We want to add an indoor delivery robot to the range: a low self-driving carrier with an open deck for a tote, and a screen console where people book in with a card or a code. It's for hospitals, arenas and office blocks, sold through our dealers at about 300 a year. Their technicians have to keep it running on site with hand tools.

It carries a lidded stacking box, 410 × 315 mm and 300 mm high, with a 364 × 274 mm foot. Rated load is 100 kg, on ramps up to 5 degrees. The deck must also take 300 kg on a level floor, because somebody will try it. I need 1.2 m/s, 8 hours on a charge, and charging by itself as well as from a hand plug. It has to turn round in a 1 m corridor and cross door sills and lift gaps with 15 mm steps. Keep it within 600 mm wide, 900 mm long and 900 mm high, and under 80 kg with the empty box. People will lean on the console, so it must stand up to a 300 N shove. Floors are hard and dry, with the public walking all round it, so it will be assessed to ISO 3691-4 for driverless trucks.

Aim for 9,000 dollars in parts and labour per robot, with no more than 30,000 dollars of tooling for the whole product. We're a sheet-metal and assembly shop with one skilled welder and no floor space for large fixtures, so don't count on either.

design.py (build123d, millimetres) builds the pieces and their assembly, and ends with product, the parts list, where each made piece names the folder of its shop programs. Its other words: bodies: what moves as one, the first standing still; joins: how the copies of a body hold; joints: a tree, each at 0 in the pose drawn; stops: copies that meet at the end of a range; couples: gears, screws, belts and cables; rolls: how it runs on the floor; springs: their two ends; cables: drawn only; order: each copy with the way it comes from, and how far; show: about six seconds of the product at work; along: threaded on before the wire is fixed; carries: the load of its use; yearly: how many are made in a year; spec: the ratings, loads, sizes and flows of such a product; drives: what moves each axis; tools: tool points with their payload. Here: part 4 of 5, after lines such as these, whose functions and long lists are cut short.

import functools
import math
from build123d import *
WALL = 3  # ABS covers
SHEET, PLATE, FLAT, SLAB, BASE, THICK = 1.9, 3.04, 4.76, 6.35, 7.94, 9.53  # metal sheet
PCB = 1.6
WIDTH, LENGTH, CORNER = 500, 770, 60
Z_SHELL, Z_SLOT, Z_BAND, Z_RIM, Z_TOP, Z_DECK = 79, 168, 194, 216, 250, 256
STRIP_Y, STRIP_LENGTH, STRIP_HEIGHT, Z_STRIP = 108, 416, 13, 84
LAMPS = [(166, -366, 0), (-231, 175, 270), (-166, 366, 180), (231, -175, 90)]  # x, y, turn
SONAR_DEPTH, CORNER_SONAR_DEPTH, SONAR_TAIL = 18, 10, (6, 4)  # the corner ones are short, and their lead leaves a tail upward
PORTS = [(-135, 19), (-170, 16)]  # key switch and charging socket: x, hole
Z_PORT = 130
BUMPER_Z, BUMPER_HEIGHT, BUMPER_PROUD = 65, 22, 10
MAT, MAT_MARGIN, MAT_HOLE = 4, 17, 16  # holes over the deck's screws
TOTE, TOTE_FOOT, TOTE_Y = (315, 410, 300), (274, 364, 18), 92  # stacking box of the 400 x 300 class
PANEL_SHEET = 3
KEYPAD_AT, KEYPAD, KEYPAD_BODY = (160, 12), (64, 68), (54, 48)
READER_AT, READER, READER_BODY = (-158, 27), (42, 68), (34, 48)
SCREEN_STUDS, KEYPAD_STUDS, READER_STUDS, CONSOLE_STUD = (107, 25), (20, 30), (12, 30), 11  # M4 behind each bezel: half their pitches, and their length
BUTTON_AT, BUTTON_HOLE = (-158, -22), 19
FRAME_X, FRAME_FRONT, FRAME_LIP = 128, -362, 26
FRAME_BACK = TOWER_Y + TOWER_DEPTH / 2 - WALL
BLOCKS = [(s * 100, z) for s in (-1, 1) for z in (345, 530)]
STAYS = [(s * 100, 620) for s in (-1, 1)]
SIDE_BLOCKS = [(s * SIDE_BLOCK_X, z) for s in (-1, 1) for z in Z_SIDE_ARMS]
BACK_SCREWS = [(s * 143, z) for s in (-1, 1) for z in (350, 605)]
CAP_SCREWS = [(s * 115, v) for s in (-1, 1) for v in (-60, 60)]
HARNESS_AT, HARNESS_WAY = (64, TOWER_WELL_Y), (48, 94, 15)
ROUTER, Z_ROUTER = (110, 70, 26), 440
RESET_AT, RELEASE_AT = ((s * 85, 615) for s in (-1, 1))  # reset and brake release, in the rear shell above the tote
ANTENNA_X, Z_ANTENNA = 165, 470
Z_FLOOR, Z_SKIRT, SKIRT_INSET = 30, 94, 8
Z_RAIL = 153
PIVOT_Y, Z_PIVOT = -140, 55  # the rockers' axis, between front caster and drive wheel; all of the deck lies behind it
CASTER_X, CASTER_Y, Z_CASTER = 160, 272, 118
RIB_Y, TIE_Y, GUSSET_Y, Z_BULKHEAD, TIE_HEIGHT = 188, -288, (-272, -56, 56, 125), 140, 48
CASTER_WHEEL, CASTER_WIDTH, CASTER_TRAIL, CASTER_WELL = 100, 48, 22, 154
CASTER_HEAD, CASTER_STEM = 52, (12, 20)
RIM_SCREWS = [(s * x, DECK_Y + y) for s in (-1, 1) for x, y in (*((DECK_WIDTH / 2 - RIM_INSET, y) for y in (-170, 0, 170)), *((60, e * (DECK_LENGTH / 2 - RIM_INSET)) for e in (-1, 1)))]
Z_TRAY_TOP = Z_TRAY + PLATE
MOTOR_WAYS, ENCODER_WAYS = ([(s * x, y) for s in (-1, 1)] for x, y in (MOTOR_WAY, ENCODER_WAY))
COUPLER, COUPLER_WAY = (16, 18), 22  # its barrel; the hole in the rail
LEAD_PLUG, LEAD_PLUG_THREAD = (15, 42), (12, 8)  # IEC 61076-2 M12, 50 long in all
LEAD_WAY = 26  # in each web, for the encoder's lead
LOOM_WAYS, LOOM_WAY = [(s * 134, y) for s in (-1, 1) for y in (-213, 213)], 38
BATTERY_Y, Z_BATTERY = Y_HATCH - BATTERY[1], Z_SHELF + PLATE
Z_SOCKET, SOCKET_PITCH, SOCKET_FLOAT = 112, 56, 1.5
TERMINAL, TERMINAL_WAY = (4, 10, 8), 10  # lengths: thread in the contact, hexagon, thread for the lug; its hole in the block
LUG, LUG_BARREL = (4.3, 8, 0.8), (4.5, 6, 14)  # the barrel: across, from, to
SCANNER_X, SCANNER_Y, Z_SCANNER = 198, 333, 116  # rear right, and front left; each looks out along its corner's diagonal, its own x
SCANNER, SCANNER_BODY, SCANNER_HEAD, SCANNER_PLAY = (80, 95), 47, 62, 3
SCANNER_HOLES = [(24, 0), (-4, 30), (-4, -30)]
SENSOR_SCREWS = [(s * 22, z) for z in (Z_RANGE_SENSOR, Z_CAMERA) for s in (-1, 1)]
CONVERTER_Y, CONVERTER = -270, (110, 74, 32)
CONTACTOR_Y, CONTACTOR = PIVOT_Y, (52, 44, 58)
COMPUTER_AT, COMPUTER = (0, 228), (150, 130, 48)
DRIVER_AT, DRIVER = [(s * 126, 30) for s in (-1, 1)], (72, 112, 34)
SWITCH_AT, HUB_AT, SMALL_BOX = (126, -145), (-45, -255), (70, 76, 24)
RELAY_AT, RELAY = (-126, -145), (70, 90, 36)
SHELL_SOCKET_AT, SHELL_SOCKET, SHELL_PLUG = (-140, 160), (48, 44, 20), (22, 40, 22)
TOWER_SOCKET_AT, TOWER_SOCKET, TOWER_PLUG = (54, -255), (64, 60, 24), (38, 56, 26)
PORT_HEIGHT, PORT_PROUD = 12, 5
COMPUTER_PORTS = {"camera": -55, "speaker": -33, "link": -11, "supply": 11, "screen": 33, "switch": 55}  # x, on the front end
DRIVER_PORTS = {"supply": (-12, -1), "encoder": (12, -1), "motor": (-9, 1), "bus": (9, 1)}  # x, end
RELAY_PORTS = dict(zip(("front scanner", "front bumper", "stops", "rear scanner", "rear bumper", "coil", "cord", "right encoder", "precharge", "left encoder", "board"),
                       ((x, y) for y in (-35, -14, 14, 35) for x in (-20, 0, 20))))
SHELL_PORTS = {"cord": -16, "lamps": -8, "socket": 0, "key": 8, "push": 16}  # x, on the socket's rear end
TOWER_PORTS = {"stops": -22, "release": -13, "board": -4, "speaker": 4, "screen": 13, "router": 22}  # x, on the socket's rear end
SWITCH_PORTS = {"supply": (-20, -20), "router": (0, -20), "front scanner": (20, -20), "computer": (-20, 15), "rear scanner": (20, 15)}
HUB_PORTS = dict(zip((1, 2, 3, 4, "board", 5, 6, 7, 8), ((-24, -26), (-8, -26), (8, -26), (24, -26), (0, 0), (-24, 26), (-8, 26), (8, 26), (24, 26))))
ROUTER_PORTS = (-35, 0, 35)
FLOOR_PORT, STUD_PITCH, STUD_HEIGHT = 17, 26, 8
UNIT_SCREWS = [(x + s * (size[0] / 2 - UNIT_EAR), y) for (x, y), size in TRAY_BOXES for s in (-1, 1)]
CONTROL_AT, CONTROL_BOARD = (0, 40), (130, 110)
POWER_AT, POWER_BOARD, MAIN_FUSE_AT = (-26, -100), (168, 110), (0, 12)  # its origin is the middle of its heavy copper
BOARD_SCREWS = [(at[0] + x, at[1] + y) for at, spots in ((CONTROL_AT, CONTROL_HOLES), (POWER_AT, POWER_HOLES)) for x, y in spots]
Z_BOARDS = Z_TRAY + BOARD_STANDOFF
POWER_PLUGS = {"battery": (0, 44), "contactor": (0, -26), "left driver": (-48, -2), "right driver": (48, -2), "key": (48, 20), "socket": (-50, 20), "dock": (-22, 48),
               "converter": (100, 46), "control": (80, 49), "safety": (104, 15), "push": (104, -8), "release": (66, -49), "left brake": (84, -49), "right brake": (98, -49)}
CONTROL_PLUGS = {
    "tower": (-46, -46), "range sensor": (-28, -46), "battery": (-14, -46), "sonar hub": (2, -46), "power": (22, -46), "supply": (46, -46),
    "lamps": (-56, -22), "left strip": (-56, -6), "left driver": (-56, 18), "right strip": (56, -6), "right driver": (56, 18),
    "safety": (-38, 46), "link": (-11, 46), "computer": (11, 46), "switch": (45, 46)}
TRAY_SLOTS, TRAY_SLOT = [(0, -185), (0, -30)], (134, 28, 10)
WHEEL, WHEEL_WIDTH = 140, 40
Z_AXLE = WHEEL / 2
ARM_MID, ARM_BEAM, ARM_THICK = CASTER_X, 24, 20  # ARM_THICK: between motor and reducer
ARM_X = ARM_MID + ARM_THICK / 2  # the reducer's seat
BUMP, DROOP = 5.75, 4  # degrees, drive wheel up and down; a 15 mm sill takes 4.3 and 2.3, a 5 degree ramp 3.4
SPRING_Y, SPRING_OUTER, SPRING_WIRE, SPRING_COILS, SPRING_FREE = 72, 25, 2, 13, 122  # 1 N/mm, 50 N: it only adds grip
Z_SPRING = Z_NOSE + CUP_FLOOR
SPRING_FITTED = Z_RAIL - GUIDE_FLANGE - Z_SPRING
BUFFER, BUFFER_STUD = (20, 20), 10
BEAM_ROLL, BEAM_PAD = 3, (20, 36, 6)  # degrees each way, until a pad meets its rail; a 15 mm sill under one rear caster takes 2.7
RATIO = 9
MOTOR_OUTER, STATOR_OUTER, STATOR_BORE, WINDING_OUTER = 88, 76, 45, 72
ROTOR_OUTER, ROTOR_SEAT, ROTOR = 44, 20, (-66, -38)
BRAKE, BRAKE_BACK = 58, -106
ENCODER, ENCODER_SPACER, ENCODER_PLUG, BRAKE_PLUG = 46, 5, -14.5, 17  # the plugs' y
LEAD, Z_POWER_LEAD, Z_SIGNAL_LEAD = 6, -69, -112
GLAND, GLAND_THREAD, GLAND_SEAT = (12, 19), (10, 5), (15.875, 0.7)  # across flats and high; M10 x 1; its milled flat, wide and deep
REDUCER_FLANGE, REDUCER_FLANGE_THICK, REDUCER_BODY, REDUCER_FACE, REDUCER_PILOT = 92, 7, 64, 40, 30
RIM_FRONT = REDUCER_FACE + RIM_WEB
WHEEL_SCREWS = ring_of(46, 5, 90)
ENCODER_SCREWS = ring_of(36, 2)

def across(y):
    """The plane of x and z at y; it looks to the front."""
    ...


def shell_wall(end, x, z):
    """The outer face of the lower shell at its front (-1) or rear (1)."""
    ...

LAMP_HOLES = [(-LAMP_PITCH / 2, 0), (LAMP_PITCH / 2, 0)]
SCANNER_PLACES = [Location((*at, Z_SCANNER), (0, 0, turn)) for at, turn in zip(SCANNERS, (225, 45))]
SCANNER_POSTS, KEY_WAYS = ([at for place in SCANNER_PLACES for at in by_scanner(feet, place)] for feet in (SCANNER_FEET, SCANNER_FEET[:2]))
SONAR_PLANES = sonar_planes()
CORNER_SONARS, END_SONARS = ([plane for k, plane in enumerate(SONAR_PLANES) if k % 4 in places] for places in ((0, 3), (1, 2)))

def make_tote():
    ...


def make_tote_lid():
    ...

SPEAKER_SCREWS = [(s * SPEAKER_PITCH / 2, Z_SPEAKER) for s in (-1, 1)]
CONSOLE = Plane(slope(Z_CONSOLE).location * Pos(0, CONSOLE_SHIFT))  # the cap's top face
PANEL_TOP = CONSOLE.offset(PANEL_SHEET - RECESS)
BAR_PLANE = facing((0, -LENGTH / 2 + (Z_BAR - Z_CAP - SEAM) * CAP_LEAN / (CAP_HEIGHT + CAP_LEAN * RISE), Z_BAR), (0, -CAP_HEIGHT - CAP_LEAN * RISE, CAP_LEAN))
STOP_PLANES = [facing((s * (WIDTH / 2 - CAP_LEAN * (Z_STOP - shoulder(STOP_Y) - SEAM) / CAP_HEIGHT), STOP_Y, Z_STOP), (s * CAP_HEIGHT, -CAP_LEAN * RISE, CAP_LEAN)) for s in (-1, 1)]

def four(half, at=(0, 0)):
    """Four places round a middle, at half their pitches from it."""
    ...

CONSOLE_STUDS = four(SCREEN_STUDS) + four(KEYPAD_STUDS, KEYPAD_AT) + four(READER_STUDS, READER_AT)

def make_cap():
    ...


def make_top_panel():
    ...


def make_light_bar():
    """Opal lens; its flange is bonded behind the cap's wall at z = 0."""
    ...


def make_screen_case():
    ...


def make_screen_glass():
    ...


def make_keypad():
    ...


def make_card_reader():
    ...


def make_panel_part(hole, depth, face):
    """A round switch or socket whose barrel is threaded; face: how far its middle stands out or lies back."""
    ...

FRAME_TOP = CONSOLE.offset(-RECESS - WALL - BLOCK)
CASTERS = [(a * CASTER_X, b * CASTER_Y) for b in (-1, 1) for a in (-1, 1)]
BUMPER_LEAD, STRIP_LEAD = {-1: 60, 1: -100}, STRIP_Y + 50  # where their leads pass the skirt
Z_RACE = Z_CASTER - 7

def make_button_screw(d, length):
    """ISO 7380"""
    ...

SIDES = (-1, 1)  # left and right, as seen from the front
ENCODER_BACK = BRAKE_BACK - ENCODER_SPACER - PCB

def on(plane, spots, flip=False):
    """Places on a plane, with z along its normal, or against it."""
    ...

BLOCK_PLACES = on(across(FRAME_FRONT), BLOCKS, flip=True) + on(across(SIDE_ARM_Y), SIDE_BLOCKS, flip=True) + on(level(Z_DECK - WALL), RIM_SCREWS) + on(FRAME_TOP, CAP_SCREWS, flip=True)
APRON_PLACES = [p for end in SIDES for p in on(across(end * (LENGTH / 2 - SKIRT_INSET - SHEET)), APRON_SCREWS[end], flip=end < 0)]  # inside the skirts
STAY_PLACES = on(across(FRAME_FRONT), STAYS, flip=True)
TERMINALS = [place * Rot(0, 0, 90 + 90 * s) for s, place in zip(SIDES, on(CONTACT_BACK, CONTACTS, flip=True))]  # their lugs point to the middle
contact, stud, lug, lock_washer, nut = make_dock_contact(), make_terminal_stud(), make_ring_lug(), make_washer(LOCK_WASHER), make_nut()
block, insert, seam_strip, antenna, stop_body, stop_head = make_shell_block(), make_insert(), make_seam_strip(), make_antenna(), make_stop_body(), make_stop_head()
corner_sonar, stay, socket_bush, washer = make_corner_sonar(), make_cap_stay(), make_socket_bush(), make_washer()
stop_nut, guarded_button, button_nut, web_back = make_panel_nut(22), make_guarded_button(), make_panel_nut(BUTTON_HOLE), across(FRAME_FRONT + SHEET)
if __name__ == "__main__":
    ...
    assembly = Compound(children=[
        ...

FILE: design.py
        *[p * make_button_screw(3, 8) for p in on(across(FRAME_BACK + WALL), SPEAKER_SCREWS, flip=True)],  # Speaker screw
        on(across(FRAME_BACK + WALL), [RELEASE_AT], flip=True)[0] * guarded_button,  # Brake release-1
        on(across(FRAME_BACK), [RELEASE_AT], flip=True)[0] * button_nut,  # Brake release nut-1
        on(across(FRAME_BACK + WALL), [RESET_AT], flip=True)[0] * guarded_button,  # Reset button-1
        on(across(FRAME_BACK), [RESET_AT], flip=True)[0] * button_nut,  # Reset button nut-1
        *[p * make_button_screw(4, 8) for p in on(across(FRAME_BACK + WALL), BACK_SCREWS, flip=True)],  # Rear shell screw
        Location() * make_cap(),  # Cap-1
        *[p * stay for p in STAY_PLACES],  # Cap stay
        *[p * make_button_screw(4, 8) for p in on(web_back, STAYS, flip=True)],  # Stay screw
        BAR_PLANE.offset(-WALL).location * make_light_bar(),  # Light bar-1
        *[plane.location * stop_body for plane in STOP_PLANES],  # Stop switch
        *[plane.location * stop_head for plane in STOP_PLANES],  # Stop button
        *[plane.offset(-WALL).location * stop_nut for plane in STOP_PLANES],  # Stop switch nut
        *[p * make_button_screw(4, 8) for p in on(FRAME_TOP.offset(-SHEET), CAP_SCREWS, flip=True)],  # Cap screw
        PANEL_TOP.location * make_top_panel(),  # Top panel-1
        PANEL_TOP.location * make_screen_case(),  # Screen case-1
        PANEL_TOP.location * make_screen_glass(),  # Screen glass-1
        on(PANEL_TOP, [KEYPAD_AT])[0] * make_keypad(),  # Keypad-1
        on(PANEL_TOP, [READER_AT])[0] * make_card_reader(),  # Card reader-1
        *[p * nut for p in on(PANEL_TOP.offset(-PANEL_SHEET - WALL), CONSOLE_STUDS, flip=True)],  # Console nut
        on(PANEL_TOP, [BUTTON_AT])[0] * make_panel_part(BUTTON_HOLE, 30, 0.6),  # Power button-1
        on(PANEL_TOP.offset(-PANEL_SHEET), [BUTTON_AT])[0] * button_nut,  # Power button nut-1
        Pos(0, TOTE_Y, Z_DECK + SLAB + MAT) * make_tote(),  # Tote-1
        Pos(0, TOTE_Y, Z_DECK + SLAB + MAT + TOTE[2] - 8) * make_tote_lid(),  # Tote lid-1
    ])


# ======== The product


def made(name, material, finish, **more):
    return {name: {"folder": name.lower().replace(" ", "_"), "material": material, "finish": finish, **more}}


def bought(name, what, finish=None, grams=None, **more):
    return {name: {"bought": what, **({"finish": finish} if finish else {}), **({"grams": grams} if grams else {}), **more}}

def tapped(d, spots, z0, z1):
    return [{"male": False, "d": d, "pitch": {3: 0.5, 4: 0.7, 6: 1}[d], "from": [*spot, z0], "to": [*spot, z1]} for spot in spots]


def fine(d, male, length, start=0):
    return [{"male": male, "d": d, "pitch": 1, "from": [0, 0, start], "to": [0, 0, start - length]}]


def studded(half):
    """The threads of a console unit's studs."""
    return [{"male": True, "d": 4, "pitch": 0.7, "from": [*spot, 0], "to": [*spot, -CONSOLE_STUD]} for spot in four(half)]


def each(name, count, batch=1):
    """The names of that many copies; batch 2 gives the next as many."""
    return [f"{name}-{(batch - 1) * count + k + 1}" for k in range(count)]


STEEL, FRAME_STEEL, ALU, ALU_SHEET = "mild steel S235", "structural steel S355", "aluminium 6061-T6", "aluminium 5052-H32"
WHITE, DARK, FRAME_PAINT = "#e6e6e0 plastic", "#343536 plastic", "#2c2d2f paint"
SENSOR_THREADS = tapped(3, [(x, 0) for x, z in SENSOR_SCREWS[:2]], 0, 6)
CASTER = "twin-wheel swivel castor 100 mm, 150 kg, stem M12 x 20, polyurethane on nylon"
REDUCER = "planetary wheel reducer 9:1, 40 N m, with output bearings and lip seal, sun pinion for the motor's shaft"
MOTOR = "frameless brushless motor 76 x 26, 48 V 250 W, 1.6 N m"
BRAKE_UNIT = "spring-applied brake 24 V 7 W, 2 N m"
STOP_UNIT = "emergency stop switch 22 mm, 3 NC, 24 V 3 A"
TOWER_UNIT = "latching modular connector: 32 contacts 60 V 5 A, Ethernet, HDMI and USB"
SHELL_UNIT = "latching connector: 12 contacts 60 V 8 A"
COUPLER_THREADS = fine(COUPLER[0], True, COUPLER[1]) + fine(LEAD_PLUG_THREAD[0], False, -LEAD_PLUG_THREAD[1] - 1, -COUPLER[1])
PLUG_THREADS = fine(LEAD_PLUG_THREAD[0], True, -LEAD_PLUG_THREAD[1])
BUMPER_UNIT = "safety edge 24 V, EPDM profile with toe apron and two switch strips, formed corners"
SCREEN_UNIT = "touch display 9 inch, 24 V 6 W, four M4 studs behind its bezel"

# Every screw, stud and set screw on the drives, casters, posts and tower frame goes in with medium thread locker; the others have a nylon patch.
PIECES = {
    **made("Floor plate", FRAME_STEEL, FRAME_PAINT), **made("Left spine", FRAME_STEEL, FRAME_PAINT), **made("Right spine", FRAME_STEEL, FRAME_PAINT),
    **made("Rib", FRAME_STEEL, FRAME_PAINT), **made("Gusset", FRAME_STEEL, FRAME_PAINT), **made("Arch rib", FRAME_STEEL, FRAME_PAINT), **made("Battery shelf", FRAME_STEEL, FRAME_PAINT),
    **made("Caster rib", FRAME_STEEL, FRAME_PAINT), **made("Tail plate", FRAME_STEEL, FRAME_PAINT), **made("Cross tie", FRAME_STEEL, FRAME_PAINT),
    **made("Drive plate", FRAME_STEEL, FRAME_PAINT), **made("Sill", FRAME_STEEL, FRAME_PAINT), **made("Battery guide", FRAME_STEEL, FRAME_PAINT), **made("Battery bridge", FRAME_STEEL, FRAME_PAINT),
    **made("Front bulkhead", FRAME_STEEL, FRAME_PAINT), **made("Rear bulkhead", FRAME_STEEL, FRAME_PAINT), **made("Front skirt", STEEL, FRAME_PAINT), **made("Rear skirt", STEEL, FRAME_PAINT),
    **made("Deck post", "free-cutting steel 11SMnPb30", "zinc steel"), **made("Tower post", "free-cutting steel 11SMnPb30", "zinc steel"),
    **made("Swing arm", ALU, "aluminium"), **made("Hanger", ALU, "aluminium"), **made("Pivot pin", "alloy steel 42CrMo4", "blackened steel"),
    **made("Caster beam", ALU, "aluminium"), **made("Beam pin", "alloy steel 42CrMo4", "blackened steel"), **made("Beam pad", "rubber NR", "black rubber"),
    **made("Spring", "spring steel", "blackened steel"), **made("Spring guide", "acetal (POM)", "white plastic"), **made("Spring rod", "free-cutting steel 11SMnPb30", "zinc steel"),
    **made("Spring cup", "acetal (POM)", "white plastic"), **made("Droop pad", "rubber NR", "black rubber"), **made("Droop washer", STEEL, "zinc steel"),
    **made("Motor housing", ALU, "aluminium"), **made("End shield", ALU, "aluminium"), **made("Motor cover", ALU, "aluminium"), **made("Rotor shaft", "stainless steel 303", "steel"),
    **made("Wheel rim", ALU, "aluminium"), **made("Tread", "TPU", "#a02a30 rubber"),
    **made("Encoder board", "FR4", "green plastic"), **made("Control board", "FR4", "green plastic"), **made("Power board", "FR4", "green plastic"),
    **made("Tray", ALU_SHEET, "aluminium"), **made("Belly plate", ALU_SHEET, "aluminium"), **made("Camera bracket", STEEL, FRAME_PAINT), **made("Scanner plate", ALU_SHEET, "aluminium"),
    **made("Hatch", ALU_SHEET, "#e6e6e0 paint"), **made("Battery pad", "foam", "black rubber"), **made("Levelling spring", "spring steel", "blackened steel"),
    **made("Dock block", "acetal (POM)", "black plastic"), **made("Dock contact", "brass C260", "nickel"),
    **made("Lower shell", "ABS", WHITE), **made("Slot liner", "ABS", "#454442 plastic"), **made("Slot floor", "ABS", "#454442 plastic"), **made("Deck rim", "ABS", WHITE), **made("Foot trim", "ABS", DARK),
    **made("Window pane", "acrylic", "#101012 plastic"), **made("Side diffuser", "acrylic", "#c8fff4 plastic"), **made("Light bar", "acrylic", "#c8fff4 plastic"),
    **made("Deck plate", ALU, "#e0e0da paint"), **made("Deck mat", "rubber EPDM", "black rubber"), **made("Tote stop", "acetal (POM)", "black plastic"),
    **made("Tower base", ALU, "aluminium"), **made("Foot bar", FRAME_STEEL, FRAME_PAINT), **made("Tower frame", FRAME_STEEL, FRAME_PAINT), **made("Frame top", FRAME_STEEL, FRAME_PAINT), **made("Side arm", FRAME_STEEL, FRAME_PAINT),
    **made("Front shell", "ABS", WHITE), **made("Rear shell", "ABS", WHITE), **made("Seam strip", "ABS", WHITE), **made("Shell block", "ABS", WHITE), **made("Cap lap", "ABS", DARK),
    **made("Cap", "ABS", DARK), **made("Cap stay", "ABS", WHITE), **made("Top panel", "acrylic", "#222325 plastic"),
    **bought("Caster plate", CASTER, "zinc steel", 150, threads=[{"male": True, "d": CASTER_STEM[0], "pitch": 1.75, "from": [0, 0, Z_CASTER], "to": [0, 0, Z_CASTER + CASTER_STEM[1]]}]),
    **bought("Caster fork", CASTER, "zinc steel", 300), **bought("Caster wheels", CASTER, "#3a3a3c plastic", 380, material="PA6"),
    **bought("Stator", MOTOR, "copper", 560), **bought("Rotor", MOTOR, "steel", 240),
    **bought("Brake body", BRAKE_UNIT, "blackened steel", 290, threads=tapped(3, ENCODER_SCREWS, BRAKE_BACK, BRAKE_BACK + 7)), **bought("Brake disc", BRAKE_UNIT, "steel", 30),
    **bought("Reducer case", REDUCER, "blackened steel", 760), **bought("Reducer sun", REDUCER, "steel", 45),
    **bought("Reducer output", REDUCER, "steel", 390, threads=tapped(6, WHEEL_SCREWS, REDUCER_FACE, REDUCER_FACE - 9.5)),
    **bought("Front bearing inner ring", "BEARING 6001"), **bought("Front bearing outer ring", "BEARING 6001"),
    **bought("Rear bearing inner ring", "BEARING 6000"), **bought("Rear bearing outer ring", "BEARING 6000"),
    **bought("Wave washer", "bearing preload wave washer for 26 mm bore, 40 N at 1.5 mm", "blackened steel", material="spring steel", flexible=True), **bought("Encoder magnet", "MAGNET 6x3"),
    **bought("Encoder spacer", "nylon spacer 3.2 x 6 x 5", "white plastic", material="PA6"),
    **bought("Cable gland", "brass cable gland M10 x 1 with strain relief, for 4 to 6.5 mm", "nickel", 9, threads=fine(GLAND_THREAD[0], True, GLAND_THREAD[1])),
    **{name: {"bought": f"rubber edge grommet for a {slot[0]} x {slot[1]} slot", "finish": "black rubber", "material": "rubber"} for name, slot in (("Tray grommet", TRAY_SLOT), ("Tower grommet", HARNESS_WAY))},
    **bought("Loom bush", f"rubber cable bush for a {LOOM_WAY} mm hole", "black rubber", material="rubber"),
    **bought("Lead bush", f"rubber cable bush for a {LEAD_WAY} mm hole", "black rubber", material="rubber"),
    **bought("Motor coupler", "panel socket M12 with lead, L-coded, 63 V 16 A", "nickel", 22, threads=COUPLER_THREADS),
    **bought("Encoder coupler", "panel socket M12 with leads, A-coded, 17 poles 30 V 1.5 A, screened", "nickel", 22, threads=COUPLER_THREADS),
    **bought("Motor plug", "moulded plug M12, L-coded, 63 V 16 A", "black plastic", 18, threads=PLUG_THREADS),
    **bought("Encoder plug", "moulded plug M12, A-coded, 17 poles 30 V 1.5 A, screened", "black plastic", 18, threads=PLUG_THREADS),
    **bought("Tower socket", TOWER_UNIT, "#77797c plastic", 90), **bought("Tower plug", TOWER_UNIT, "#77797c plastic", 70),
    **bought("Shell socket", SHELL_UNIT, "#77797c plastic", 35), **bought("Shell plug", SHELL_UNIT, "#77797c plastic", 25),
    **bought("Terminal stud", "brass hexagon spacer M4, 7 across flats x 10, male both ends", "nickel", 4, material="brass C360",
             threads=[{"male": True, "d": 4, "pitch": 0.7, "from": [0, 0, z0], "to": [0, 0, z1]} for z0, z1 in ((0, -TERMINAL[0]), (TERMINAL[1], TERMINAL[1] + TERMINAL[2]))]),
    **bought("Ring lug", "crimp ring terminal M4, 1.5 mm2, tinned", "steel", 1, material="copper"),
    **bought("Deck seal", "EPDM foam cord 4 x 4, self-adhesive", "black rubber", 12, material="foam"),
    **bought("Socket bush", "float bush for M4, 6 x 3.3, collar 12", "steel", 1, material="stainless steel 303"),
    **bought("Pivot bush", "flanged bush 16 x 22 x 12, oiled bronze", "bronze", 19, material="sintered bronze"),
    **bought("Buffer", "rubber buffer 20 x 20, stud M6 x 10", "black rubber", 14, material="rubber", threads=[{"male": True, "d": 6, "pitch": 1, "from": [0, 0, 0], "to": [0, 0, BUFFER_STUD]}]),
    **bought("Battery", "lithium battery pack 48 V 20 Ah with protection board, fuse, thermistor and CAN gauge", "#27406a plastic", 6000),
    **bought("Battery socket", "blind-mate battery socket 60 V 50 A, 3 signal pins", "black plastic", 40),
    **bought("Converter", "DC converter 48 V to 24 V 240 W", "aluminium", 420), **bought("Contactor", "DC contactor 48 V 50 A, coil 24 V 2 W, mirror contact", "black plastic", 200),
    **bought("Computer", "fanless navigation computer 24 V 25 W, ignition input", "#55585c paint", 1100),
    **bought("Servo driver", "servo driver 48 V, 10 A rated, 30 A peak, CANopen, sin/cos input, brake output with its own supply pin, safe torque off, speed and direction outputs", "#1f2022 paint", 330),
    **bought("Safety relay", "configurable safety relay 24 V 5 W, two channels, OSSD inputs, two sin/cos speed and direction monitors, force-guided contacts 3 A, contactor monitoring, delayed output", "#e0c020 plastic", 300),
    **bought("Network switch", "Ethernet switch 24 V 2 W with power on its ports", "#55585c paint", 140),
    **bought("Sonar hub", "ultrasonic controller 24 V 1 W, 8 heads", "black plastic", 80),
    **bought("Radio router", "Wi-Fi and 4G router 24 V 4 W", "#55585c paint", 220),
    **bought("Antenna", "adhesive antenna, Wi-Fi and 4G", "black plastic", 10),
    **bought("Laser scanner", "safety laser scanner 270 degrees, 24 V 6 W, two OSSD outputs, switched fields, Ethernet", "#18181a plastic", 600, threads=tapped(4, SCANNER_HOLES, 0, 7)),
    **bought("Depth camera", "depth camera, USB 5 V 2 W", "aluminium", 70, threads=SENSOR_THREADS), **bought("Range sensor", "infrared range sensor 24 V 0.5 W", "black plastic", 30, threads=SENSOR_THREADS),
    **bought("Sonar head", "ultrasonic sensor head 12 mm in a rubber sleeve", "#5a5a58 rubber", 5, material="rubber"),
    **bought("Corner sonar", "ultrasonic sensor head 12 mm in a rubber sleeve with an oval bezel", "#5a5a58 rubber", 6, material="rubber"),
    **bought("Bumper", BUMPER_UNIT, "#2e2f31 rubber", 560, material="rubber EPDM"), **bought("Rear bumper", BUMPER_UNIT + ", notched", "#2e2f31 rubber", 545, material="rubber EPDM"),
    **bought("Slot lamp", "red LED marker lamp 24 V 0.5 W", "#ff3a24 plastic", 16, threads=tapped(3, LAMP_HOLES, 0, 8)),
    **bought("Side LED strip", "LED strip cyan 24 V 2 W", "white plastic", 10), **bought("Bar LED strip", "LED strip cyan 24 V 1.5 W", "white plastic", 6),
    **bought("Key switch", "key switch 19 mm, 60 V 6 A, two poles, three positions, key trapped in the third", "chrome", 35, threads=fine(19, True, 30)),
    **bought("Charging socket", "switched charging socket 16 mm, 60 V 7 A, with an isolated NC contact that the plug opens", "chrome", 20, threads=fine(16, True, 18)),
    **bought("Stop switch", STOP_UNIT, "#4a4a4a plastic", 30, threads=fine(22, True, 38)), **bought("Stop button", STOP_UNIT, "#a01820 plastic", 10),
    **bought("Screen case", SCREEN_UNIT, "#0c0c10 plastic", 380, threads=studded(SCREEN_STUDS)), **bought("Screen glass", SCREEN_UNIT, "#2f4f9a plastic", 90),
    **bought("Keypad", "keypad 3 x 4, USB 5 V, four M4 studs behind its bezel", "#48484a plastic", 55, threads=studded(KEYPAD_STUDS)), **bought("Card reader", "RFID card reader, USB 5 V 0.5 W, four M4 studs behind its bezel", "#1d4c58 plastic", 25, threads=studded(READER_STUDS)),
    **bought("Power button", "lit push button 19 mm, 24 V", "#d8f4f4 plastic", 20, threads=fine(19, True, 30)),
    **bought("Brake release", "momentary push button 19 mm with guard collar, 2 NO, 60 V 1 A", "#d0a020 plastic", 25, threads=fine(19, True, 30)),
    **bought("Reset button", "momentary push button 19 mm with guard collar, 1 NO, 24 V", "#2a56b0 plastic", 25, threads=fine(19, True, 30)),
    **{f"{name} nut": {"bought": f"panel nut M{d}x1", "finish": "nickel", "grams": 4, "threads": fine(d, False, 4)} for name, d in (("Key switch", 19), ("Charging socket", 16), ("Stop switch", 22), ("Power button", 19), ("Brake release", 19), ("Reset button", 19), ("Coupler", COUPLER[0]))},
    **bought("Speaker", "loudspeaker 56 mm, 4 ohm 3 W", "black plastic", 70, threads=tapped(3, [(x, 0) for x, z in SPEAKER_SCREWS], 0, -6)),
    **bought("Fan", "fan 60 x 25, 24 V 2 W", "black plastic", 60), **bought("Fan guard", "finger guard 60 mm", "chrome", 10),
    **bought("Tote", "stacking box 410 x 315 x 290", "#ea5a1a plastic", 1500, material="PP", prop=True), **bought("Tote lid", "lid for stacking box 410 x 315", "#f07a48 plastic", 400, material="PP", prop=True),
    **bought("Hanger dowel", "ISO2338 5x16"), **bought("Shell insert", "INSERT M4x8"),
    **bought("Rail standoff", "STANDOFF M4x12"), **bought("Scanner standoff", "STANDOFF M4x25"), **bought("Board standoff", "STANDOFF M3x10"),
    **bought("Pivot clip", "DIN6799 12"), **bought("Contact washer", "ISO7089 M4"), **bought("Pivot set screw", "ISO4026 M4x10"),
    **bought("Terminal washer", "ISO7089 M4"), **bought("Terminal lock washer", "DIN137 M4"), **bought("Terminal nut", "ISO4032 M4"), **bought("Console nut", "ISO4032 M4"),
    **{name: {"bought": size} for size, names in {
        "CLINCH M6": ["Post nut", "Buffer nut"],
        "CLINCH M4": ["Lip nut", "Web nut", "Hatch nut", "Socket nut", "Dock nut", "Bumper nut", "Bumper side nut", "Belly nut", "Camera bracket nut", "Floor unit nut", "Unit nut"],
        "ISO4762 M3x20": ["Motor cover screw"], "ISO4762 M3x30": ["Brake screw"], "ISO4762 M4x8": ["Contact screw"], "ISO4762 M4x25": ["Levelling screw"], "ISO4762 M4x35": ["Fan screw"],
        "ISO4762 M5x25": ["Motor screw"], "ISO4762 M6x12": ["Frame screw"], "ISO4762 M6x60": ["Hanger screw"], "ISO4762 M6x20": ["Reducer screw"],
        "ISO7380 M3x6": ["Sensor screw"], "ISO7380 M3x8": ["Board screw", "Lamp screw", "Speaker screw"], "ISO7380 M3x12": ["Encoder screw"],
        "ISO7380 M4x8": ["Scanner screw", "Dock block screw", "Bumper screw", "Bumper side screw", "Floor unit screw", "Belly screw", "Camera bracket screw", "Unit screw", "Web screw", "Front shell screw", "Rear shell screw", "Cap screw", "Stay screw"],
        "ISO7380 M4x10": ["Socket screw", "Tray screw"], "ISO7380 M4x12": ["Cover screw", "Trim screw", "Hatch screw"],
        "ISO7380 M5x12": ["Rod screw", "Droop screw"], "ISO7380 M6x16": ["Wheel screw", "Post screw"],
        "ISO10642 M4x16": ["Rim screw"], "ISO10642 M4x25": ["Tote stop screw"]}.items() for name in names},
}


# ======== Wiring

BEND = 3.2  # radius of a cable's bends, in its diameters


def corners_of(start, moves, end):
    """A cable's corners. In moves, "y40" runs along y to 40, a bare "y" to the end's y, and a point is run to straight."""
    corners = [Vector(start)]
    for move in moves:
        for word in move.split() if isinstance(move, str) else [move]:
            if isinstance(word, str):
                axis, point = "xyz".index(word[0]), list(corners[-1])
                point[axis] = float(word[1:]) if word[1:] else tuple(end)[axis]
                word = point
            corners.append(Vector(word))
    return corners + ([Vector(end)] if (corners[-1] - Vector(end)).length > 0.01 else [])


def cable(d, start, end, *moves, colour="black", carried=("chassis", 0)):
    """carried: the body that takes the first so many points with it."""
    corners = corners_of(start, moves, end)
    ways = [(b - a).normalized() for a, b in zip(corners, corners[1:])]
    points = [(corners[0], ways[0])]
    for corner, before, after in zip(corners[1:], ways, ways[1:]):
        half = math.radians(before.get_angle(after)) / 2
        reach, middle = BEND * d * math.tan(half), corner + (after - before).normalized() * (BEND * d * (1 / math.cos(half) - 1))
        points += [(corner - before * reach, before), (middle, (before + after).normalized()), (corner + after * reach, after)]
    points.append((corners[-1], ways[-1]))
    points = [p for p, last in zip(points, [None, *points]) if last is None or (p[0] - last[0]).length > 0.5]
    return {"d": d, "finish": f"{colour} rubber",
            "through": [[carried[0] if k < carried[1] else "chassis", [round(v, 2) for v in at], [round(v, 3) for v in way]] for k, (at, way) in enumerate(points)]}


def power(plug, x=0):
    return Vector(POWER_AT) + Vector(POWER_PLUGS[plug]) + (x, 0, Z_BOARDS + PCB + 1)


def control(plug):
    return Vector(CONTROL_AT) + Vector(CONTROL_PLUGS[plug]) + (0, 0, Z_BOARDS + PCB + 1)


def end_port(at, size, x, end=-1):
    return Vector(at) + (x, end * (size[1] / 2 + PORT_PROUD), Z_TRAY_TOP + PORT_HEIGHT)


def top_port(at, size, spot):
    return Vector(at) + (*spot, Z_TRAY_TOP + size[2] + PORT_PROUD)


def on_panel(x, y, depth):
    return PANEL_TOP.from_local_coords((x, y, -depth))


# Where the cables end
AT_COMPUTER = {name: end_port(COMPUTER_AT, COMPUTER, x) for name, x in COMPUTER_PORTS.items()}
AT_DRIVERS = [{name: end_port(at, DRIVER, x, end) for name, (x, end) in DRIVER_PORTS.items()} for at in DRIVER_AT]
AT_RELAY = {name: top_port(RELAY_AT, RELAY, spot) for name, spot in RELAY_PORTS.items()}
AT_SHELL_SOCKET = {name: end_port(SHELL_SOCKET_AT, SHELL_SOCKET, x, 1) for name, x in SHELL_PORTS.items()}
AT_SHELL_PLUG = {name: Vector(SHELL_SOCKET_AT) + (-7, 7 * k - 8, Z_TRAY_TOP + SHELL_SOCKET[2] + SHELL_PLUG[2]) for k, name in enumerate(("right lamps", "key", "socket", "left lamps"))}
AT_SOCKET = {name: end_port(TOWER_SOCKET_AT, TOWER_SOCKET, x, 1) for name, x in TOWER_PORTS.items()}
AT_PLUG = {name: Vector(TOWER_SOCKET_AT) + (12 * (k % 2) - 2, 9 * (k // 2) - 22, Z_TRAY_TOP + TOWER_SOCKET[2] + TOWER_PLUG[2])
           for k, name in enumerate(("bar", "router", "left stop", "right stop", "button", "screen", "screen supply", "release", "fan", "speaker", "reset"))}
UNDER_MOTOR_WAYS, UNDER_ENCODER_WAYS, OVER_MOTOR_WAYS, OVER_ENCODER_WAYS = ([Vector(*at, Z_TRAY_TOP + z) for at in ways] for z in (-COUPLER[1] - LEAD_PLUG[1], 12) for ways in (MOTOR_WAYS, ENCODER_WAYS))
AT_SWITCH = {name: top_port(SWITCH_AT, SMALL_BOX, spot) for name, spot in SWITCH_PORTS.items()}
AT_HUB = {name: top_port(HUB_AT, SMALL_BOX, spot) for name, spot in HUB_PORTS.items()}
AT_ROUTER = [(x, FRAME_FRONT + SHEET + ROUTER[2] + PORT_PROUD, Z_ROUTER) for x in ROUTER_PORTS]
XT60_PIN = 3.6
AT_BATTERY = [(s * XT60_PIN, BATTERY_Y - PLATE - 16, Z_SOCKET) for s in SIDES]
AT_GAUGE = (12, BATTERY_Y - PLATE - 16, Z_SOCKET)
AT_STUDS = [(s * STUD_PITCH / 2, CONTACTOR_Y, Z_FLOOR + CONTACTOR[2] + STUD_HEIGHT) for s in SIDES]
AT_COIL = (0, CONTACTOR_Y - CONTACTOR[1] / 2 - PORT_PROUD, Z_FLOOR + FLOOR_PORT)
AT_CONVERTER_IN, AT_CONVERTER_OUT = ((x, CONVERTER_Y + CONVERTER[1] / 2 + PORT_PROUD, Z_FLOOR + FLOOR_PORT) for x in (46, 36))
AT_KEY, AT_CHARGER = (shell_wall(1, x, Z_PORT).offset(-depth).origin for (x, hole), depth in zip(PORTS, (30, 18)))
AT_DOCK = [(place * Pos(LUG_BARREL[2], 0, TERMINAL[1] + LUG_BARREL[0] / 2)).position for place in TERMINALS]
AT_BUMPERS = [(BUMPER_LEAD[end], end * (LENGTH / 2 - SKIRT_INSET), BUMPER_Z) for end in SIDES]
AT_STOPS = [plane.offset(-38).origin for plane in STOP_PLANES]
AT_SCANNERS, AT_FIELDS, BESIDE_SCANNERS, BESIDE_FIELDS = ([(place * Pos(-30, -SCANNER[0] / 2 - out, z)).position for place in SCANNER_PLACES] for out in (0, 14) for z in (20, 28))
AT_LAMPS = [Vector(x, y, Z_SLOT) for x, y, turn in LAMPS]
AT_STRIPS = [(s * (WIDTH / 2 - SKIRT_INSET), STRIP_LEAD, Z_STRIP) for s in SIDES]
AT_SONARS = [plane.offset(-CORNER_SONAR_DEPTH - SONAR_TAIL[1] / 2).origin + (0, 0, SONAR_TAIL[0] / 2) if plane in CORNER_SONARS else plane.offset(-SONAR_DEPTH).origin for plane in SONAR_PLANES]
AT_WINDINGS = [(s * (ARM_X + Z_POWER_LEAD), WINDING_OUTER / 2 - 1.5, Z_AXLE) for s in SIDES]
AT_ENCODERS = [(s * (ARM_X + Z_SIGNAL_LEAD), -ENCODER / 2, Z_AXLE) for s in SIDES]
AT_BRAKE_PLUGS = [(s * (ARM_X + ENCODER_BACK + PCB + 0.8), BRAKE_PLUG + 3, Z_AXLE) for s in SIDES]
AT_BRAKES = [(s * (ARM_X + BRAKE_BACK), BRAKE / 2 - 3, Z_AXLE) for s in SIDES]
AT_RESET, AT_RELEASE = ((x, FRAME_BACK + WALL - 30, z) for x, z in (RESET_AT, RELEASE_AT))
AT_ANTENNAS = [(s * ANTENNA_X, WALL + 3 - LENGTH / 2, Z_ANTENNA + 30) for s in SIDES]

UP, DOWN, FRONT, REAR, LEFT, RIGHT = (0, 0, 1), (0, 0, -1), (0, -1, 0), (0, 1, 0), (-1, 0, 0), (1, 0, 0)
DRIVE_NAMES = (("left", 1, -1), ("right", 2, 1))  # name, number of its copies, side
CASTER_NAMES = ("front left", "front right", "rear left", "rear right")
WHEEL_TORQUE, WHEEL_SPEED = 1.6 * RATIO * 0.9, 164 * 6  # N m; degrees a second, which is 1.2 m/s


def put(copies, way=UP, travel=60):
    return {"put": [copies] if isinstance(copies, str) else copies, "from": list(way), "travel": travel}


def aside(name, first, *steps):
    """A group that is built on the bench."""
    return {"group": name, "steps": [{"put": [first]}, *steps]}


def back(way):
    return tuple(-v for v in way)


BULKHEADS, COUPLERS = each("Front bulkhead", 2) + each("Rear bulkhead", 2), each("Motor coupler", 2) + each("Encoder coupler", 2)
APRON_NUTS = each("Bumper nut", len(APRON_PLACES))
SIDE_NUTS, SIDE_SCREWS = each("Bumper side nut", 4), each("Bumper side screw", 8)  # left and right by turns
CLINCHED = {"Floor plate-1": each("Belly nut", 6) + each("Camera bracket nut", 2), "Battery shelf-1": each("Socket nut", 2), "Front skirt-1": APRON_NUTS[:3], "Rear skirt-1": each("Dock nut", 2) + APRON_NUTS[3:],
            "Belly plate-1": each("Floor unit nut", 4), "Tray-1": each("Unit nut", len(UNIT_SCREWS)) + each("Board standoff", len(BOARD_SCREWS)), "Tower frame-1": each("Lip nut", 4) + each("Web nut", 2),
            **{f"Scanner plate-{k}": each("Scanner standoff", 3, k) for k in (1, 2)}}
SONARS = each("Sonar head", 4) + each("Corner sonar", 4)
BLOCK_NUMBERS, BLOCK_COUNT = {"Front shell-1": range(1, 9), "Deck rim-1": range(9, 19), "Cap-1": range(19, 23)}, len(BLOCK_PLACES)
BODIES, JOINTS, STOPS, COUPLES, SPRINGS, DRIVE_LIST = {"chassis": []}, [], [], [], [], []
JOINS = [
    *(["Floor plate-1", copy, "weld"] for copy in ["Left spine-1", "Right spine-1", "Front skirt-1", "Rear skirt-1", *BULKHEADS[:-1], *each("Rib", 2), *each("Arch rib", 4), *each("Sill", 2)]),  # MIG stitch fillets
    *(["Tail plate-1", copy, "weld"] for copy in ["Left spine-1", "Right spine-1", "Rear skirt-1", BULKHEADS[-1]]),
    *([copy, "Battery shelf-1", "weld"] for copy in each("Rear bulkhead", 2)),
    ["Front skirt-1", "Rear skirt-1", "weld"],  # butt seams, dressed flush
    *([copy, f"{end} skirt-1", "weld"] for copy in each("Sill", 2) for end in ("Front", "Rear")),
    *([copy, sheet, "press"] for sheet, copies in CLINCHED.items() for copy in copies),  # clinched
    *([copy, f"{end} skirt-1", "press"] for end, copies in (("Front", SIDE_NUTS[:2]), ("Rear", SIDE_NUTS[2:])) for copy in copies),  # likewise
    *([copy, "Tray-1", "press"] for copy in each("Tray grommet", 2) + each("Loom bush", 4)),
    *([copy, f"{name} spine-1", "press"] for k, name in enumerate(("Left", "Right"), 1) for copy in each("Loom bush", 2, k) + [f"Lead bush-{k}"]),
    ["Tower grommet-1", "Tower base-1", "press"],
    *([copy, "Slot liner-1", "snap"] for copy in SONARS),
    *([f"Shell insert-{k}", f"Shell block-{k}", "press"] for k in range(1, BLOCK_COUNT + 1)),  # knurled and melted in
    *(join for k in (1, 2) for join in ([f"Shell insert-{BLOCK_COUNT + k}", f"Cap stay-{k}", "press"], [f"Cap stay-{k}", "Cap-1", "glue"])),  # likewise
    *([copy, "Tower frame-1", "weld"] for copy in ["Frame top-1", *each("Foot bar", 2), *each("Side arm", 4)]),  # TIG
    *([f"Shell block-{k}", cover, "glue"] for cover, numbers in BLOCK_NUMBERS.items() for k in numbers),  # solvent cement
    *([copy, "Front shell-1", "glue"] for copy in each("Seam strip", 2) + each("Cap lap", 2) + each("Antenna", 2)),  # solvent cement; the antennas are self-adhesive
    *([copy, "Rear skirt-1", "glue"] for copy in each("Side LED strip", 2) + each("Side diffuser", 2)),  # acrylic foam tape, as are the following
    ["Cap-1", "Top panel-1", "glue"],
    ["Window pane-1", "Lower shell-1", "glue"], ["Slot floor-1", "Lower shell-1", "glue"], ["Light bar-1", "Cap-1", "glue"],
    ["Bar LED strip-1", "Tower frame-1", "glue"], ["Deck mat-1", "Deck plate-1", "glue"], ["Deck seal-1", "Deck plate-1", "glue"], ["Battery pad-1", "Battery bridge-1", "glue"],
    ["Tote-1", "Deck mat-1", "rests"], ["Tote lid-1", "Tote-1", "rests"],
]
SPINE_STEPS, RIB_STEPS, DRIVE_STEPS = [], [], []

for name, k, side in DRIVE_NAMES:
    one = lambda *pieces: [f"{piece}-{k}" for piece in pieces]
    out, inward, spine_copy = (side, 0, 0), (-side, 0, 0), f"{name.title()} spine-1"
    BODIES[f"{name} arm"] = one("Swing arm", "Motor housing", "Stator", "Front bearing outer ring", "Rear bearing outer ring", "Wave washer", "End shield", "Brake body", "Encoder board", "Motor cover", "Reducer case",
                                "Spring cup", "Caster plate") + [
        copy for piece, count in (("Cable gland", 2), ("Pivot bush", 2), ("Brake screw", 3), ("Encoder spacer", 2), ("Encoder screw", 2), ("Motor cover screw", 4), ("Motor screw", 4), ("Reducer screw", 4)) for copy in each(piece, count, k)]
    BODIES[f"{name} rotor"] = one("Rotor shaft", "Rotor", "Front bearing inner ring", "Rear bearing inner ring", "Encoder magnet", "Brake disc", "Reducer sun")
    BODIES[f"{name} wheel"] = one("Reducer output", "Wheel rim", "Tread") + each("Wheel screw", 5, k)
    JOINTS += [
        {"name": f"{name} suspension", "type": "hinge", "on": "chassis", "moves": f"{name} arm", "at": [side * ARM_MID, PIVOT_Y, Z_PIVOT], "axis": RIGHT, "range": [-DROOP, BUMP], "holds_by": "load"},
        {"name": f"{name} wheel", "type": "hinge", "on": f"{name} arm", "moves": f"{name} wheel", "at": [side * (ARM_X + RIM_FRONT - WHEEL_WIDTH / 2), 0, Z_AXLE], "axis": RIGHT},
        {"name": f"{name} rotor", "type": "hinge", "on": f"{name} arm", "moves": f"{name} rotor", "at": [side * (ARM_X + sum(ROTOR) / 2), 0, Z_AXLE], "axis": RIGHT}]
    STOPS += [{"joint": f"{name} suspension", "at": BUMP, "between": one("Swing arm", "Buffer")}, {"joint": f"{name} suspension", "at": -DROOP, "between": one("Swing arm", "Droop pad")}]
    COUPLES.append({"follows": f"{name} rotor", "drive": f"{name} wheel", "ratio": RATIO, "between": one("Reducer sun", "Reducer output"), "unit": True})
    SPRINGS.append({"copy": f"Spring-{k}", "from": ["chassis", [side * ARM_MID, SPRING_Y, Z_SPRING + SPRING_FITTED]], "to": [f"{name} arm", [side * ARM_MID, SPRING_Y, Z_SPRING]]})
    DRIVE_LIST.append({"joint": f"{name} wheel", "by": one("Stator", "Rotor"), "rated": round(WHEEL_TORQUE), "peak": round(3 * WHEEL_TORQUE), "speed": WHEEL_SPEED, "brake": True})
    JOINS += [
        *([spine_copy, copy, "weld"] for copy in one("Rib", "Drive plate") + each("Arch rib", 2, k) + each("Caster rib", 2, k) + each("Gusset", len(GUSSET_Y), k)),
        *([spine_copy, copy, "weld"] for copy in ["Cross tie-1", "Battery shelf-1", "Battery bridge-1", *BULKHEADS]),
        *([f"Drive plate-{k}", copy, "weld"] for copy in each("Arch rib", 2, k)),
        [f"Battery guide-{k}", spine_copy, "weld"],  # along its top only: no bead lies in the pack's way
        *([copy, f"Hanger-{k}", "press"] for copy in each("Hanger dowel", 2, k)),
        [*one("Droop pad", "Droop washer"), "glue"],
        *([copy, spine_copy, "press"] for copy in each("Post nut", 5, k) + each("Rail standoff", 6, k) + each("Hatch nut", 2, k) + one("Buffer nut")),  # clinched
        *([copy, f"Swing arm-{k}", "press"] for copy in each("Pivot bush", 2, k)),
        *([*one(ring, seat), "press"] for ring, seat in (("Front bearing inner ring", "Rotor shaft"), ("Rear bearing inner ring", "Rotor shaft"))),
        [*one("Stator", "Motor housing"), "glue"], [*one("Rotor", "Rotor shaft"), "glue"], [*one("Encoder magnet", "Rotor shaft"), "glue"], [*one("Reducer sun", "Rotor shaft"), "glue"],  # retaining compound
        [*one("Tread", "Wheel rim"), "overmould"]]
    SPINE_STEPS.append(aside(f"{name} spine", spine_copy, put(each("Post nut", 5, k), DOWN, 20), put(each("Rail standoff", 6, k), DOWN, 20), put(one("Buffer nut"), UP, 20), put(each("Hatch nut", 2, k), FRONT, 20)))
    RIB_STEPS += [aside(f"{name} seat", f"Drive plate-{k}", *(put(copy, way, 20) for copy, way in zip(each("Arch rib", 2, k), (FRONT, REAR)))),
                  put(f"@{name} seat", out, 180), put(one("Rib") + each("Caster rib", 2, k) + each("Gusset", len(GUSSET_Y), k), out, 180)]
    DRIVE_STEPS += [
        aside(f"{name} drive", f"Motor housing-{k}",
              put(one("Stator"), inward), put(each("Cable gland", 2, k)[0], REAR, 20),
              aside(f"{name} shaft", f"Rotor shaft-{k}", put(one("Rotor"), inward, 80), put(one("Front bearing inner ring", "Front bearing outer ring"), out, 40),
                    put(one("Rear bearing inner ring", "Rear bearing outer ring"), inward, 45), put(one("Encoder magnet"), inward, 10)),
              put(f"@{name} shaft", inward, 90), put(one("Wave washer"), inward, 40), put(one("End shield"), inward, 45),
              put(one("Brake body", "Brake disc"), inward, 40), put(each("Brake screw", 3, k), inward, 40), put(each("Encoder spacer", 2, k), inward, 20),
              put(one("Encoder board"), inward, 20), put(each("Encoder screw", 2, k), inward, 20),
              put(one("Motor cover"), inward, 50), put(each("Motor cover screw", 4, k), inward), put(each("Cable gland", 2, k)[1], FRONT, 30),
              aside(f"{name} arm", f"Swing arm-{k}", put(each("Pivot bush", 2, k)[0], out, 20), put(each("Pivot bush", 2, k)[1], inward, 20)),
              put(f"@{name} arm", out, 40), put(each("Motor screw", 4, k), out, 40),
              put(one("Reducer case", "Reducer sun", "Reducer output"), out, 40), put(each("Reducer screw", 4, k), out),
              aside(f"{name} wheel", f"Wheel rim-{k}", {"put": one("Tread"), "in_place": "poured"}),
              put(f"@{name} wheel", out), put(each("Wheel screw", 5, k), out, 30),
              put(one("Spring cup"), UP, 20), put(one("Hanger"), UP, 100), put(each("Hanger dowel", 2, k), UP, 20), put(one("Pivot pin"), out, 110), put(one("Pivot clip"), FRONT, 40), put(one("Pivot set screw"), DOWN, 20)),
        put(one("Lead bush"), out, 10) | {"path": [[side * 50, 0, 0], [0, 0, -70]]},
        put(one("Buffer"), DOWN, 150), put(one("Spring rod"), DOWN, 150), put(one("Rod screw"), UP, 30), put(one("Spring guide"), DOWN, 150), put(one("Spring"), DOWN, 150),
        put(f"@{name} drive", DOWN, 170), put(each("Hanger screw", 4, k), DOWN, 150),
        aside(f"{name} droop stop", f"Droop washer-{k}", put(one("Droop pad"), UP, 20)), put(f"@{name} droop stop", DOWN, 40), put(one("Droop screw"), DOWN, 40)]

SPRINGS += [{"copy": f"Levelling spring-{k}", "from": ["chassis", [x, y, Z_RAIL]], "to": ["chassis", [x, y, Z_SCANNER]]} for k, (x, y) in enumerate(SCANNER_POSTS, 1)]

BEAM_BUSHES, BEAM_PADS = each("Pivot bush", 2, 3), each("Beam pad", 2)
BODIES["caster beam"] = ["Caster beam-1", *BEAM_BUSHES, *BEAM_PADS, *each("Caster plate", 2, 2)]
JOINTS.append({"name": "rear suspension", "type": "hinge", "on": "chassis", "moves": "caster beam", "at": [0, CASTER_Y, Z_PIVOT], "axis": REAR, "range": [-BEAM_ROLL, BEAM_ROLL], "holds_by": "load"})
STOPS += [{"joint": "rear suspension", "at": -side * BEAM_ROLL, "between": [f"Beam pad-{k}", f"{name.title()} spine-1"]} for name, k, side in DRIVE_NAMES]
JOINS += [*([copy, "Caster beam-1", "press"] for copy in BEAM_BUSHES), *([copy, "Caster beam-1", "glue"] for copy in BEAM_PADS)]  # the bushes are sized after pressing; contact adhesive

CASTER_STEPS = [aside("caster beam", "Caster beam-1", put(BEAM_BUSHES[0], FRONT, 20), put(BEAM_BUSHES[1], REAR, 20), put(BEAM_PADS, UP, 20)), put("@caster beam", DOWN, 150),
                put("Beam pin-1", FRONT, 90) | {"path": [[0, -90, 0], [0, 0, -50]]}, put("Pivot clip-3", DOWN, 50), put(each("Pivot set screw", 2, 2), DOWN, 30)]
for k, (name, (x, y)) in enumerate(zip(CASTER_NAMES, CASTERS), 1):
    BODIES[f"{name} fork"], BODIES[f"{name} caster wheels"] = [f"Caster fork-{k}"], [f"Caster wheels-{k}"]
    JOINTS += [{"name": f"{name} swivel", "type": "hinge", "on": "caster beam" if y > 0 else f"{name.split()[1]} arm", "moves": f"{name} fork", "at": [x, y, Z_RACE - 3], "axis": UP},
               {"name": f"{name} caster", "type": "hinge", "on": f"{name} fork", "moves": f"{name} caster wheels", "at": [x, y + CASTER_TRAIL, CASTER_WHEEL / 2], "axis": RIGHT}]
    CASTER_STEPS.append(put([f"Caster plate-{k}", f"Caster fork-{k}", f"Caster wheels-{k}"], DOWN, 150))

CONSOLE_UP, REAR_WALL = tuple(CONSOLE.z_dir), tuple(shell_wall(1, 0, Z_PORT).z_dir)
TRAY_UNITS = ["Computer-1", "Servo driver-1", "Servo driver-2", "Network switch-1", "Safety relay-1", "Sonar hub-1"]


def blocks(cover, way, travel):
    """A cover's blocks, each with its insert."""
    return [step for k in BLOCK_NUMBERS[cover] for step in (aside(f"block {k}", f"Shell block-{k}", put(f"Shell insert-{k}", tuple(BLOCK_PLACES[k - 1].z_axis.direction), 15)), put(f"@block {k}", way, travel))]


# In service a rocker with its drive is unplugged and comes out from below, as do casters, caster beam and belly plate, and the battery by its hatch. The scanners are levelled from the open slot.
# The deck plate comes off by itself over boards, fuses and the plugs of tower and lower shell, and the rear shell over router, fan and the cap's screws.
# With the tower's plug drawn, tower and deck rim lift off as one; with the shell's plug drawn, the lower shell lifts off with its loom, for a new scanner.
ORDER = [
    {"put": ["Floor plate-1"]}, put(each("Belly nut", 6), UP, 20), put(each("Camera bracket nut", 2), DOWN, 20),
    *SPINE_STEPS, aside("shelf", "Battery shelf-1", put(each("Socket nut", 2), REAR, 20)),
    aside("frame", "@left spine", put(BULKHEADS + ["Cross tie-1"], RIGHT, 150), put("@shelf", RIGHT, 250), put("@right spine", RIGHT, 150), *RIB_STEPS),
    put("@frame", UP, 20), put("Tail plate-1", DOWN, 20), put(each("Sill", 2)), put(each("Battery guide", 2), UP, 90), put("Battery bridge-1", UP, 20),
    aside("front skirt", "Front skirt-1", put(APRON_NUTS[:3], REAR, 20), put(SIDE_NUTS[0], RIGHT, 20), put(SIDE_NUTS[1], LEFT, 20)), put("@front skirt", FRONT, 400),
    aside("rear skirt", "Rear skirt-1", put(CLINCHED["Rear skirt-1"], FRONT, 20), put(SIDE_NUTS[2], RIGHT, 20), put(SIDE_NUTS[3], LEFT, 20)), put("@rear skirt", REAR, 400),
    put("Battery pad-1", DOWN, 10) | {"path": [[0, 0, -10], [0, -60, 0], [0, 0, 40]]}, *DRIVE_STEPS, *CASTER_STEPS,
    aside("belly", "Belly plate-1", put(each("Floor unit nut", 4), DOWN, 20), put(["Converter-1", "Contactor-1"]), put(each("Floor unit screw", 4), UP, 80)),
    put("@belly", DOWN, 90), put(each("Belly screw", 6), DOWN, 20),
    aside("front sensors", "Camera bracket-1", put(["Depth camera-1", "Range sensor-1"], FRONT, 30), put(each("Sensor screw", 4), REAR, 50)),
    put("@front sensors", UP, 150), put(each("Camera bracket screw", 2), UP, 150),
    put("Battery socket-1", FRONT, 18) | {"path": [[0, -18, 0], [0, 0, 80]]}, *(put(each(piece, 2), FRONT, 14) | {"path": [[0, -14, 0], [0, 0, 80]]} for piece in ("Socket bush", "Socket screw")),
    *(step for k, s in enumerate(SIDES, 1) for step in (
        aside(f"scanner {k}", f"Scanner plate-{k}", put(each("Scanner standoff", 3, k), DOWN, 30), put(f"Laser scanner-{k}"), put(each("Scanner screw", 3, k), DOWN, 20), put(each("Levelling spring", 3, k), UP, 100)),
        put(f"@scanner {k}", (s * math.sqrt(0.5), s * math.sqrt(0.5), 0), 140), put(each("Levelling screw", 3, k), UP, 60))),
    aside("dock", "Dock block-1", put(each("Dock contact", 2), REAR, 20),
          *(put(each(piece, count), FRONT, 30) for piece, count in (("Terminal stud", 2), ("Contact washer", 4), ("Contact screw", 4), ("Ring lug", 2), ("Terminal washer", 2), ("Terminal lock washer", 2), ("Terminal nut", 2)))),
    put("@dock", REAR, 30), put(each("Dock block screw", 2), REAR, 30),
    put("Bumper-1", FRONT, 420), put("Rear bumper-1", REAR, 420), put(each("Bumper screw", 3), FRONT, 20), put(each("Bumper screw", 5)[3:], REAR, 20), put(SIDE_SCREWS[::2], LEFT, 20), put(SIDE_SCREWS[1::2], RIGHT, 20),
    *(put(f"{piece}-{k}", way, 40) for piece in ("Side LED strip", "Side diffuser") for k, way in ((1, LEFT), (2, RIGHT))),
    put(each("Deck post", 6) + each("Tower post", 4), UP, 30),
    aside("electronics", "Tray-1", put(each("Board standoff", len(BOARD_SCREWS)), DOWN, 20), put(each("Unit nut", len(UNIT_SCREWS)), DOWN, 20), put(each("Tray grommet", 2), UP, 20),
          put(COUPLERS, UP, 30), put(each("Coupler nut", 4), DOWN, 30), put(TRAY_UNITS), put(["Tower socket-1", "Tower plug-1"]), put(["Shell socket-1", "Shell plug-1"]), put(each("Unit screw", len(UNIT_SCREWS))),
          put(["Control board-1", "Power board-1"]), put(each("Board screw", len(BOARD_SCREWS)))),
    put("@electronics", UP, 120), put(each("Tray screw", 6), UP, 110), put(each("Loom bush", 4), UP, 110), put(each("Motor plug", 2) + each("Encoder plug", 2), DOWN, 140),
    aside("lower shell", "Lower shell-1", put("Window pane-1", REAR, 30), put("Slot floor-1"), put(each("Slot lamp", 4)), put(each("Lamp screw", 8), DOWN, 110),
          put(["Key switch-1", "Charging socket-1"], REAR_WALL, 40), put(["Key switch nut-1", "Charging socket nut-1"], back(REAR_WALL), 40)),
    put("@lower shell", UP, 200),
    aside("liner", "Slot liner-1", *(put(copy, tuple(plane.z_dir), 30) for copy, plane in zip(SONARS, END_SONARS + CORNER_SONARS))),
    put("@liner", UP, 110), put(each("Cover screw", 6), UP, 110),
    aside("rim", "Deck rim-1", *blocks("Deck rim-1", DOWN, 60), put("Foot trim-1", UP, 80), put("Tower base-1", UP, 80), put(each("Trim screw", 4), DOWN), put("Tower grommet-1")),
    put("@rim", UP, 80),
    put("Fan-1", UP, 80), put("Fan guard-1"), put(each("Fan screw", 4), UP, 80),
    aside("tower frame", "Tower frame-1", put(each("Lip nut", 4), FRONT, 20), put(each("Web nut", 2), FRONT, 20), put("Frame top-1", CONSOLE_UP, 20), put(each("Foot bar", 2), DOWN, 20),
          put(each("Side arm", 2), LEFT, 20), put(each("Side arm", 2, 2), RIGHT, 20), put("Bar LED strip-1", FRONT, 20)),
    put("@tower frame", UP, 90), put(each("Frame screw", 4), UP, 520), put(each("Post screw", 10)[6:], UP, 90),
    put("Radio router-1", REAR, 220), put(each("Web screw", 2), REAR, 220),
    aside("front shell", "Front shell-1", *blocks("Front shell-1", REAR, 160), put(each("Antenna", 2), REAR, 160),
          put(["Seam strip-1", "Cap lap-1"], RIGHT, 30), put(["Seam strip-2", "Cap lap-2"], LEFT, 30)),
    put("@front shell", FRONT, 200), put(each("Front shell screw", len(BLOCKS + SIDE_BLOCKS)), REAR, 220),
    aside("console", "Top panel-1", put(["Screen case-1", "Screen glass-1"], CONSOLE_UP), put(["Keypad-1", "Card reader-1", "Power button-1"], CONSOLE_UP), put("Power button nut-1", back(CONSOLE_UP), 40)),
    *(aside(f"stay {k}", f"Cap stay-{k}", put(f"Shell insert-{BLOCK_COUNT + k}", REAR, 15)) for k in (1, 2)),
    aside("cap", "Cap-1", *blocks("Cap-1", back(CONSOLE_UP), 40), put("@stay 1", REAR, 30), put("@stay 2", REAR, 30), put("@console", CONSOLE_UP), put(each("Console nut", len(CONSOLE_STUDS)), back(CONSOLE_UP), 30), put("Light bar-1", back(tuple(BAR_PLANE.z_dir)), 30),
          *(step for k, plane in enumerate(STOP_PLANES, 1) for step in (put([f"Stop switch-{k}", f"Stop button-{k}"], tuple(plane.z_dir)), put(f"Stop switch nut-{k}", back(tuple(plane.z_dir)), 50)))),
    put("@cap", UP, 240), put(each("Cap screw", 4), back(CONSOLE_UP), 30) | {"path": [list(CONSOLE.z_dir * -30), [0, 0, -90], [0, 220, 0]]},
    put(each("Stay screw", 2), REAR, 220),
    aside("rear shell", "Rear shell-1", put("Speaker-1", FRONT, 90), put(each("Speaker screw", 2), REAR, 20), put(["Brake release-1", "Reset button-1"], REAR, 40), put(["Brake release nut-1", "Reset button nut-1"], FRONT, 40)),
    put("@rear shell", REAR, 120), put(each("Rear shell screw", 4), REAR, 30),
    aside("deck", "Deck plate-1", put("Deck seal-1", DOWN, 20), put("Deck mat-1"), put(each("Tote stop", 4)), put(each("Tote stop screw", 8))),
    put("@deck"), put(each("Post screw", 6) + each("Rim screw", len(RIM_SCREWS))),
    put("Battery-1", REAR, 340), put("Hatch-1", REAR, 40), put(each("Hatch screw", 4), REAR, 30),
    put("Tote-1"), put("Tote lid-1"),
]

# Rails
#   48 V battery, 20 Ah, 30 A fuse: pack -> blind-mate socket -> power board, 2 x 4 mm2. Chargers come in through diodes and a 5 A fuse, 54.6 V 3 A. These fuses are rated 58 V.
#     The pack's gauge tells charge, current and temperature on CAN, and the control board reads the volts at dock and socket.
#     A plug in the socket, live or dead, opens the socket's own contact, which is a loop of the safety relay's.
#   48 V drives, 11 A rated, 33 A peak: power board -> contactor (2 x 4 mm2) -> power board -> each servo driver (2 x 2.5 mm2).
#     For a second before the contactor closes, the safety relay precharges it through a relay, 220 ohms and a 0.1 A fuse; after a stop nothing feeds it.
#   48 V keyed, 5 A fuse: power board -> key switch (OFF, RUN, PUSH) -> power latch -> converter, 2 x 1 mm2, in RUN only. The power button sets the latch;
#     the control board holds it until the computer has shut down, and lets the computer sleep on the dock by its ignition line, which it feeds with 24 V.
#   24 V, 10 A converter, 3.8 A drawn: converter -> control board, fused there for computer (3 A), switch (1 A), safety relay with scanners, drivers' logic and brakes (3 A), the rest (2 A).
#   24 V brakes, 0.6 A: safety relay's two contacts in series -> control board -> each driver's brake output -> coil. Any stop opens those contacts, whatever the drivers do.
#   24 V brake release, 0.6 A, 1 A fuse: made on the power board, from pack or charger, only with the key in PUSH, where the robot is off, and the guarded button held.
#     It passes the third contact of both stop buttons. The safety relay reads both the key's pole and the release's output, and gives no torque while either is live.
#   5 V and 3.3 V, 0.2 A: made on the control board. Driver and safety relay each give one channel of an encoder 5 V, and computer and screen their USB units 5 V, 0.5 A.
# Drives: each motor hangs on its servo driver (3 x 1.5 mm2), through a coupler in the tray. Encoder and brake share a 15-core cable of screened pairs through a second coupler,
#   where it parts: first sine and cosine channel and brake to the driver, second channel to the safety relay, release to the power board.
#   The drivers take CAN, 24 V, the brakes' supply and two torque-off channels from the control board. They give back speed and direction, which the relay compares with its own channel.
# Stop: both stop buttons, both bumpers and both scanners' OSSD outputs go to the safety relay on two channels. It takes the drivers' torque off, cuts the brakes' supply,
#   drops the contactor and watches its mirror contact. After a scanner's stop the control board re-arms it with 24 V; after any other, only the reset button does.
#   Laden, it stops from 1.2 m/s in 0.4 m on the level and 0.75 m down a ramp, and reacts within 0.15 m: the scanners guard 1.2 m ahead,
#   0.4 m below 0.6 m/s, or 0.15 m while both wheels turn at less than 0.3 m/s. The relay stops it if it backs any faster.
#   Turning on the spot has a tighter field of its own, at a crawl.
# Sensors: scanners and router on Ethernet from the switch, which also feeds the router; depth camera, keypad and reader on USB; eight sonar heads on the hub, which is on CAN;
#   range sensor and power button on the control board's inputs, and a tilt sensor on the board itself. Fan, lamps and LED strips are on its transistor outputs. The rear scanner guides it onto its dock.
# Every lead into the tower passes the one plug under it, and every lead of the lower shell the plug on the tray.
# The cables are tied into looms, and to the frame, every 100 mm; each is drawn by itself, without ties
CABLES = [
    # 48 V
    cable(4.5, AT_BATTERY[0], power("battery", -XT60_PIN), "y-26 z218 x-60 y x z"),
    cable(4.5, AT_BATTERY[1], power("battery", XT60_PIN), "y-26 x34 z220 y x z", colour="red"),
    cable(4.5, AT_STUDS[0], power("contactor", -XT60_PIN), "z160 x16 y-176 x z218 y z", colour="red"),
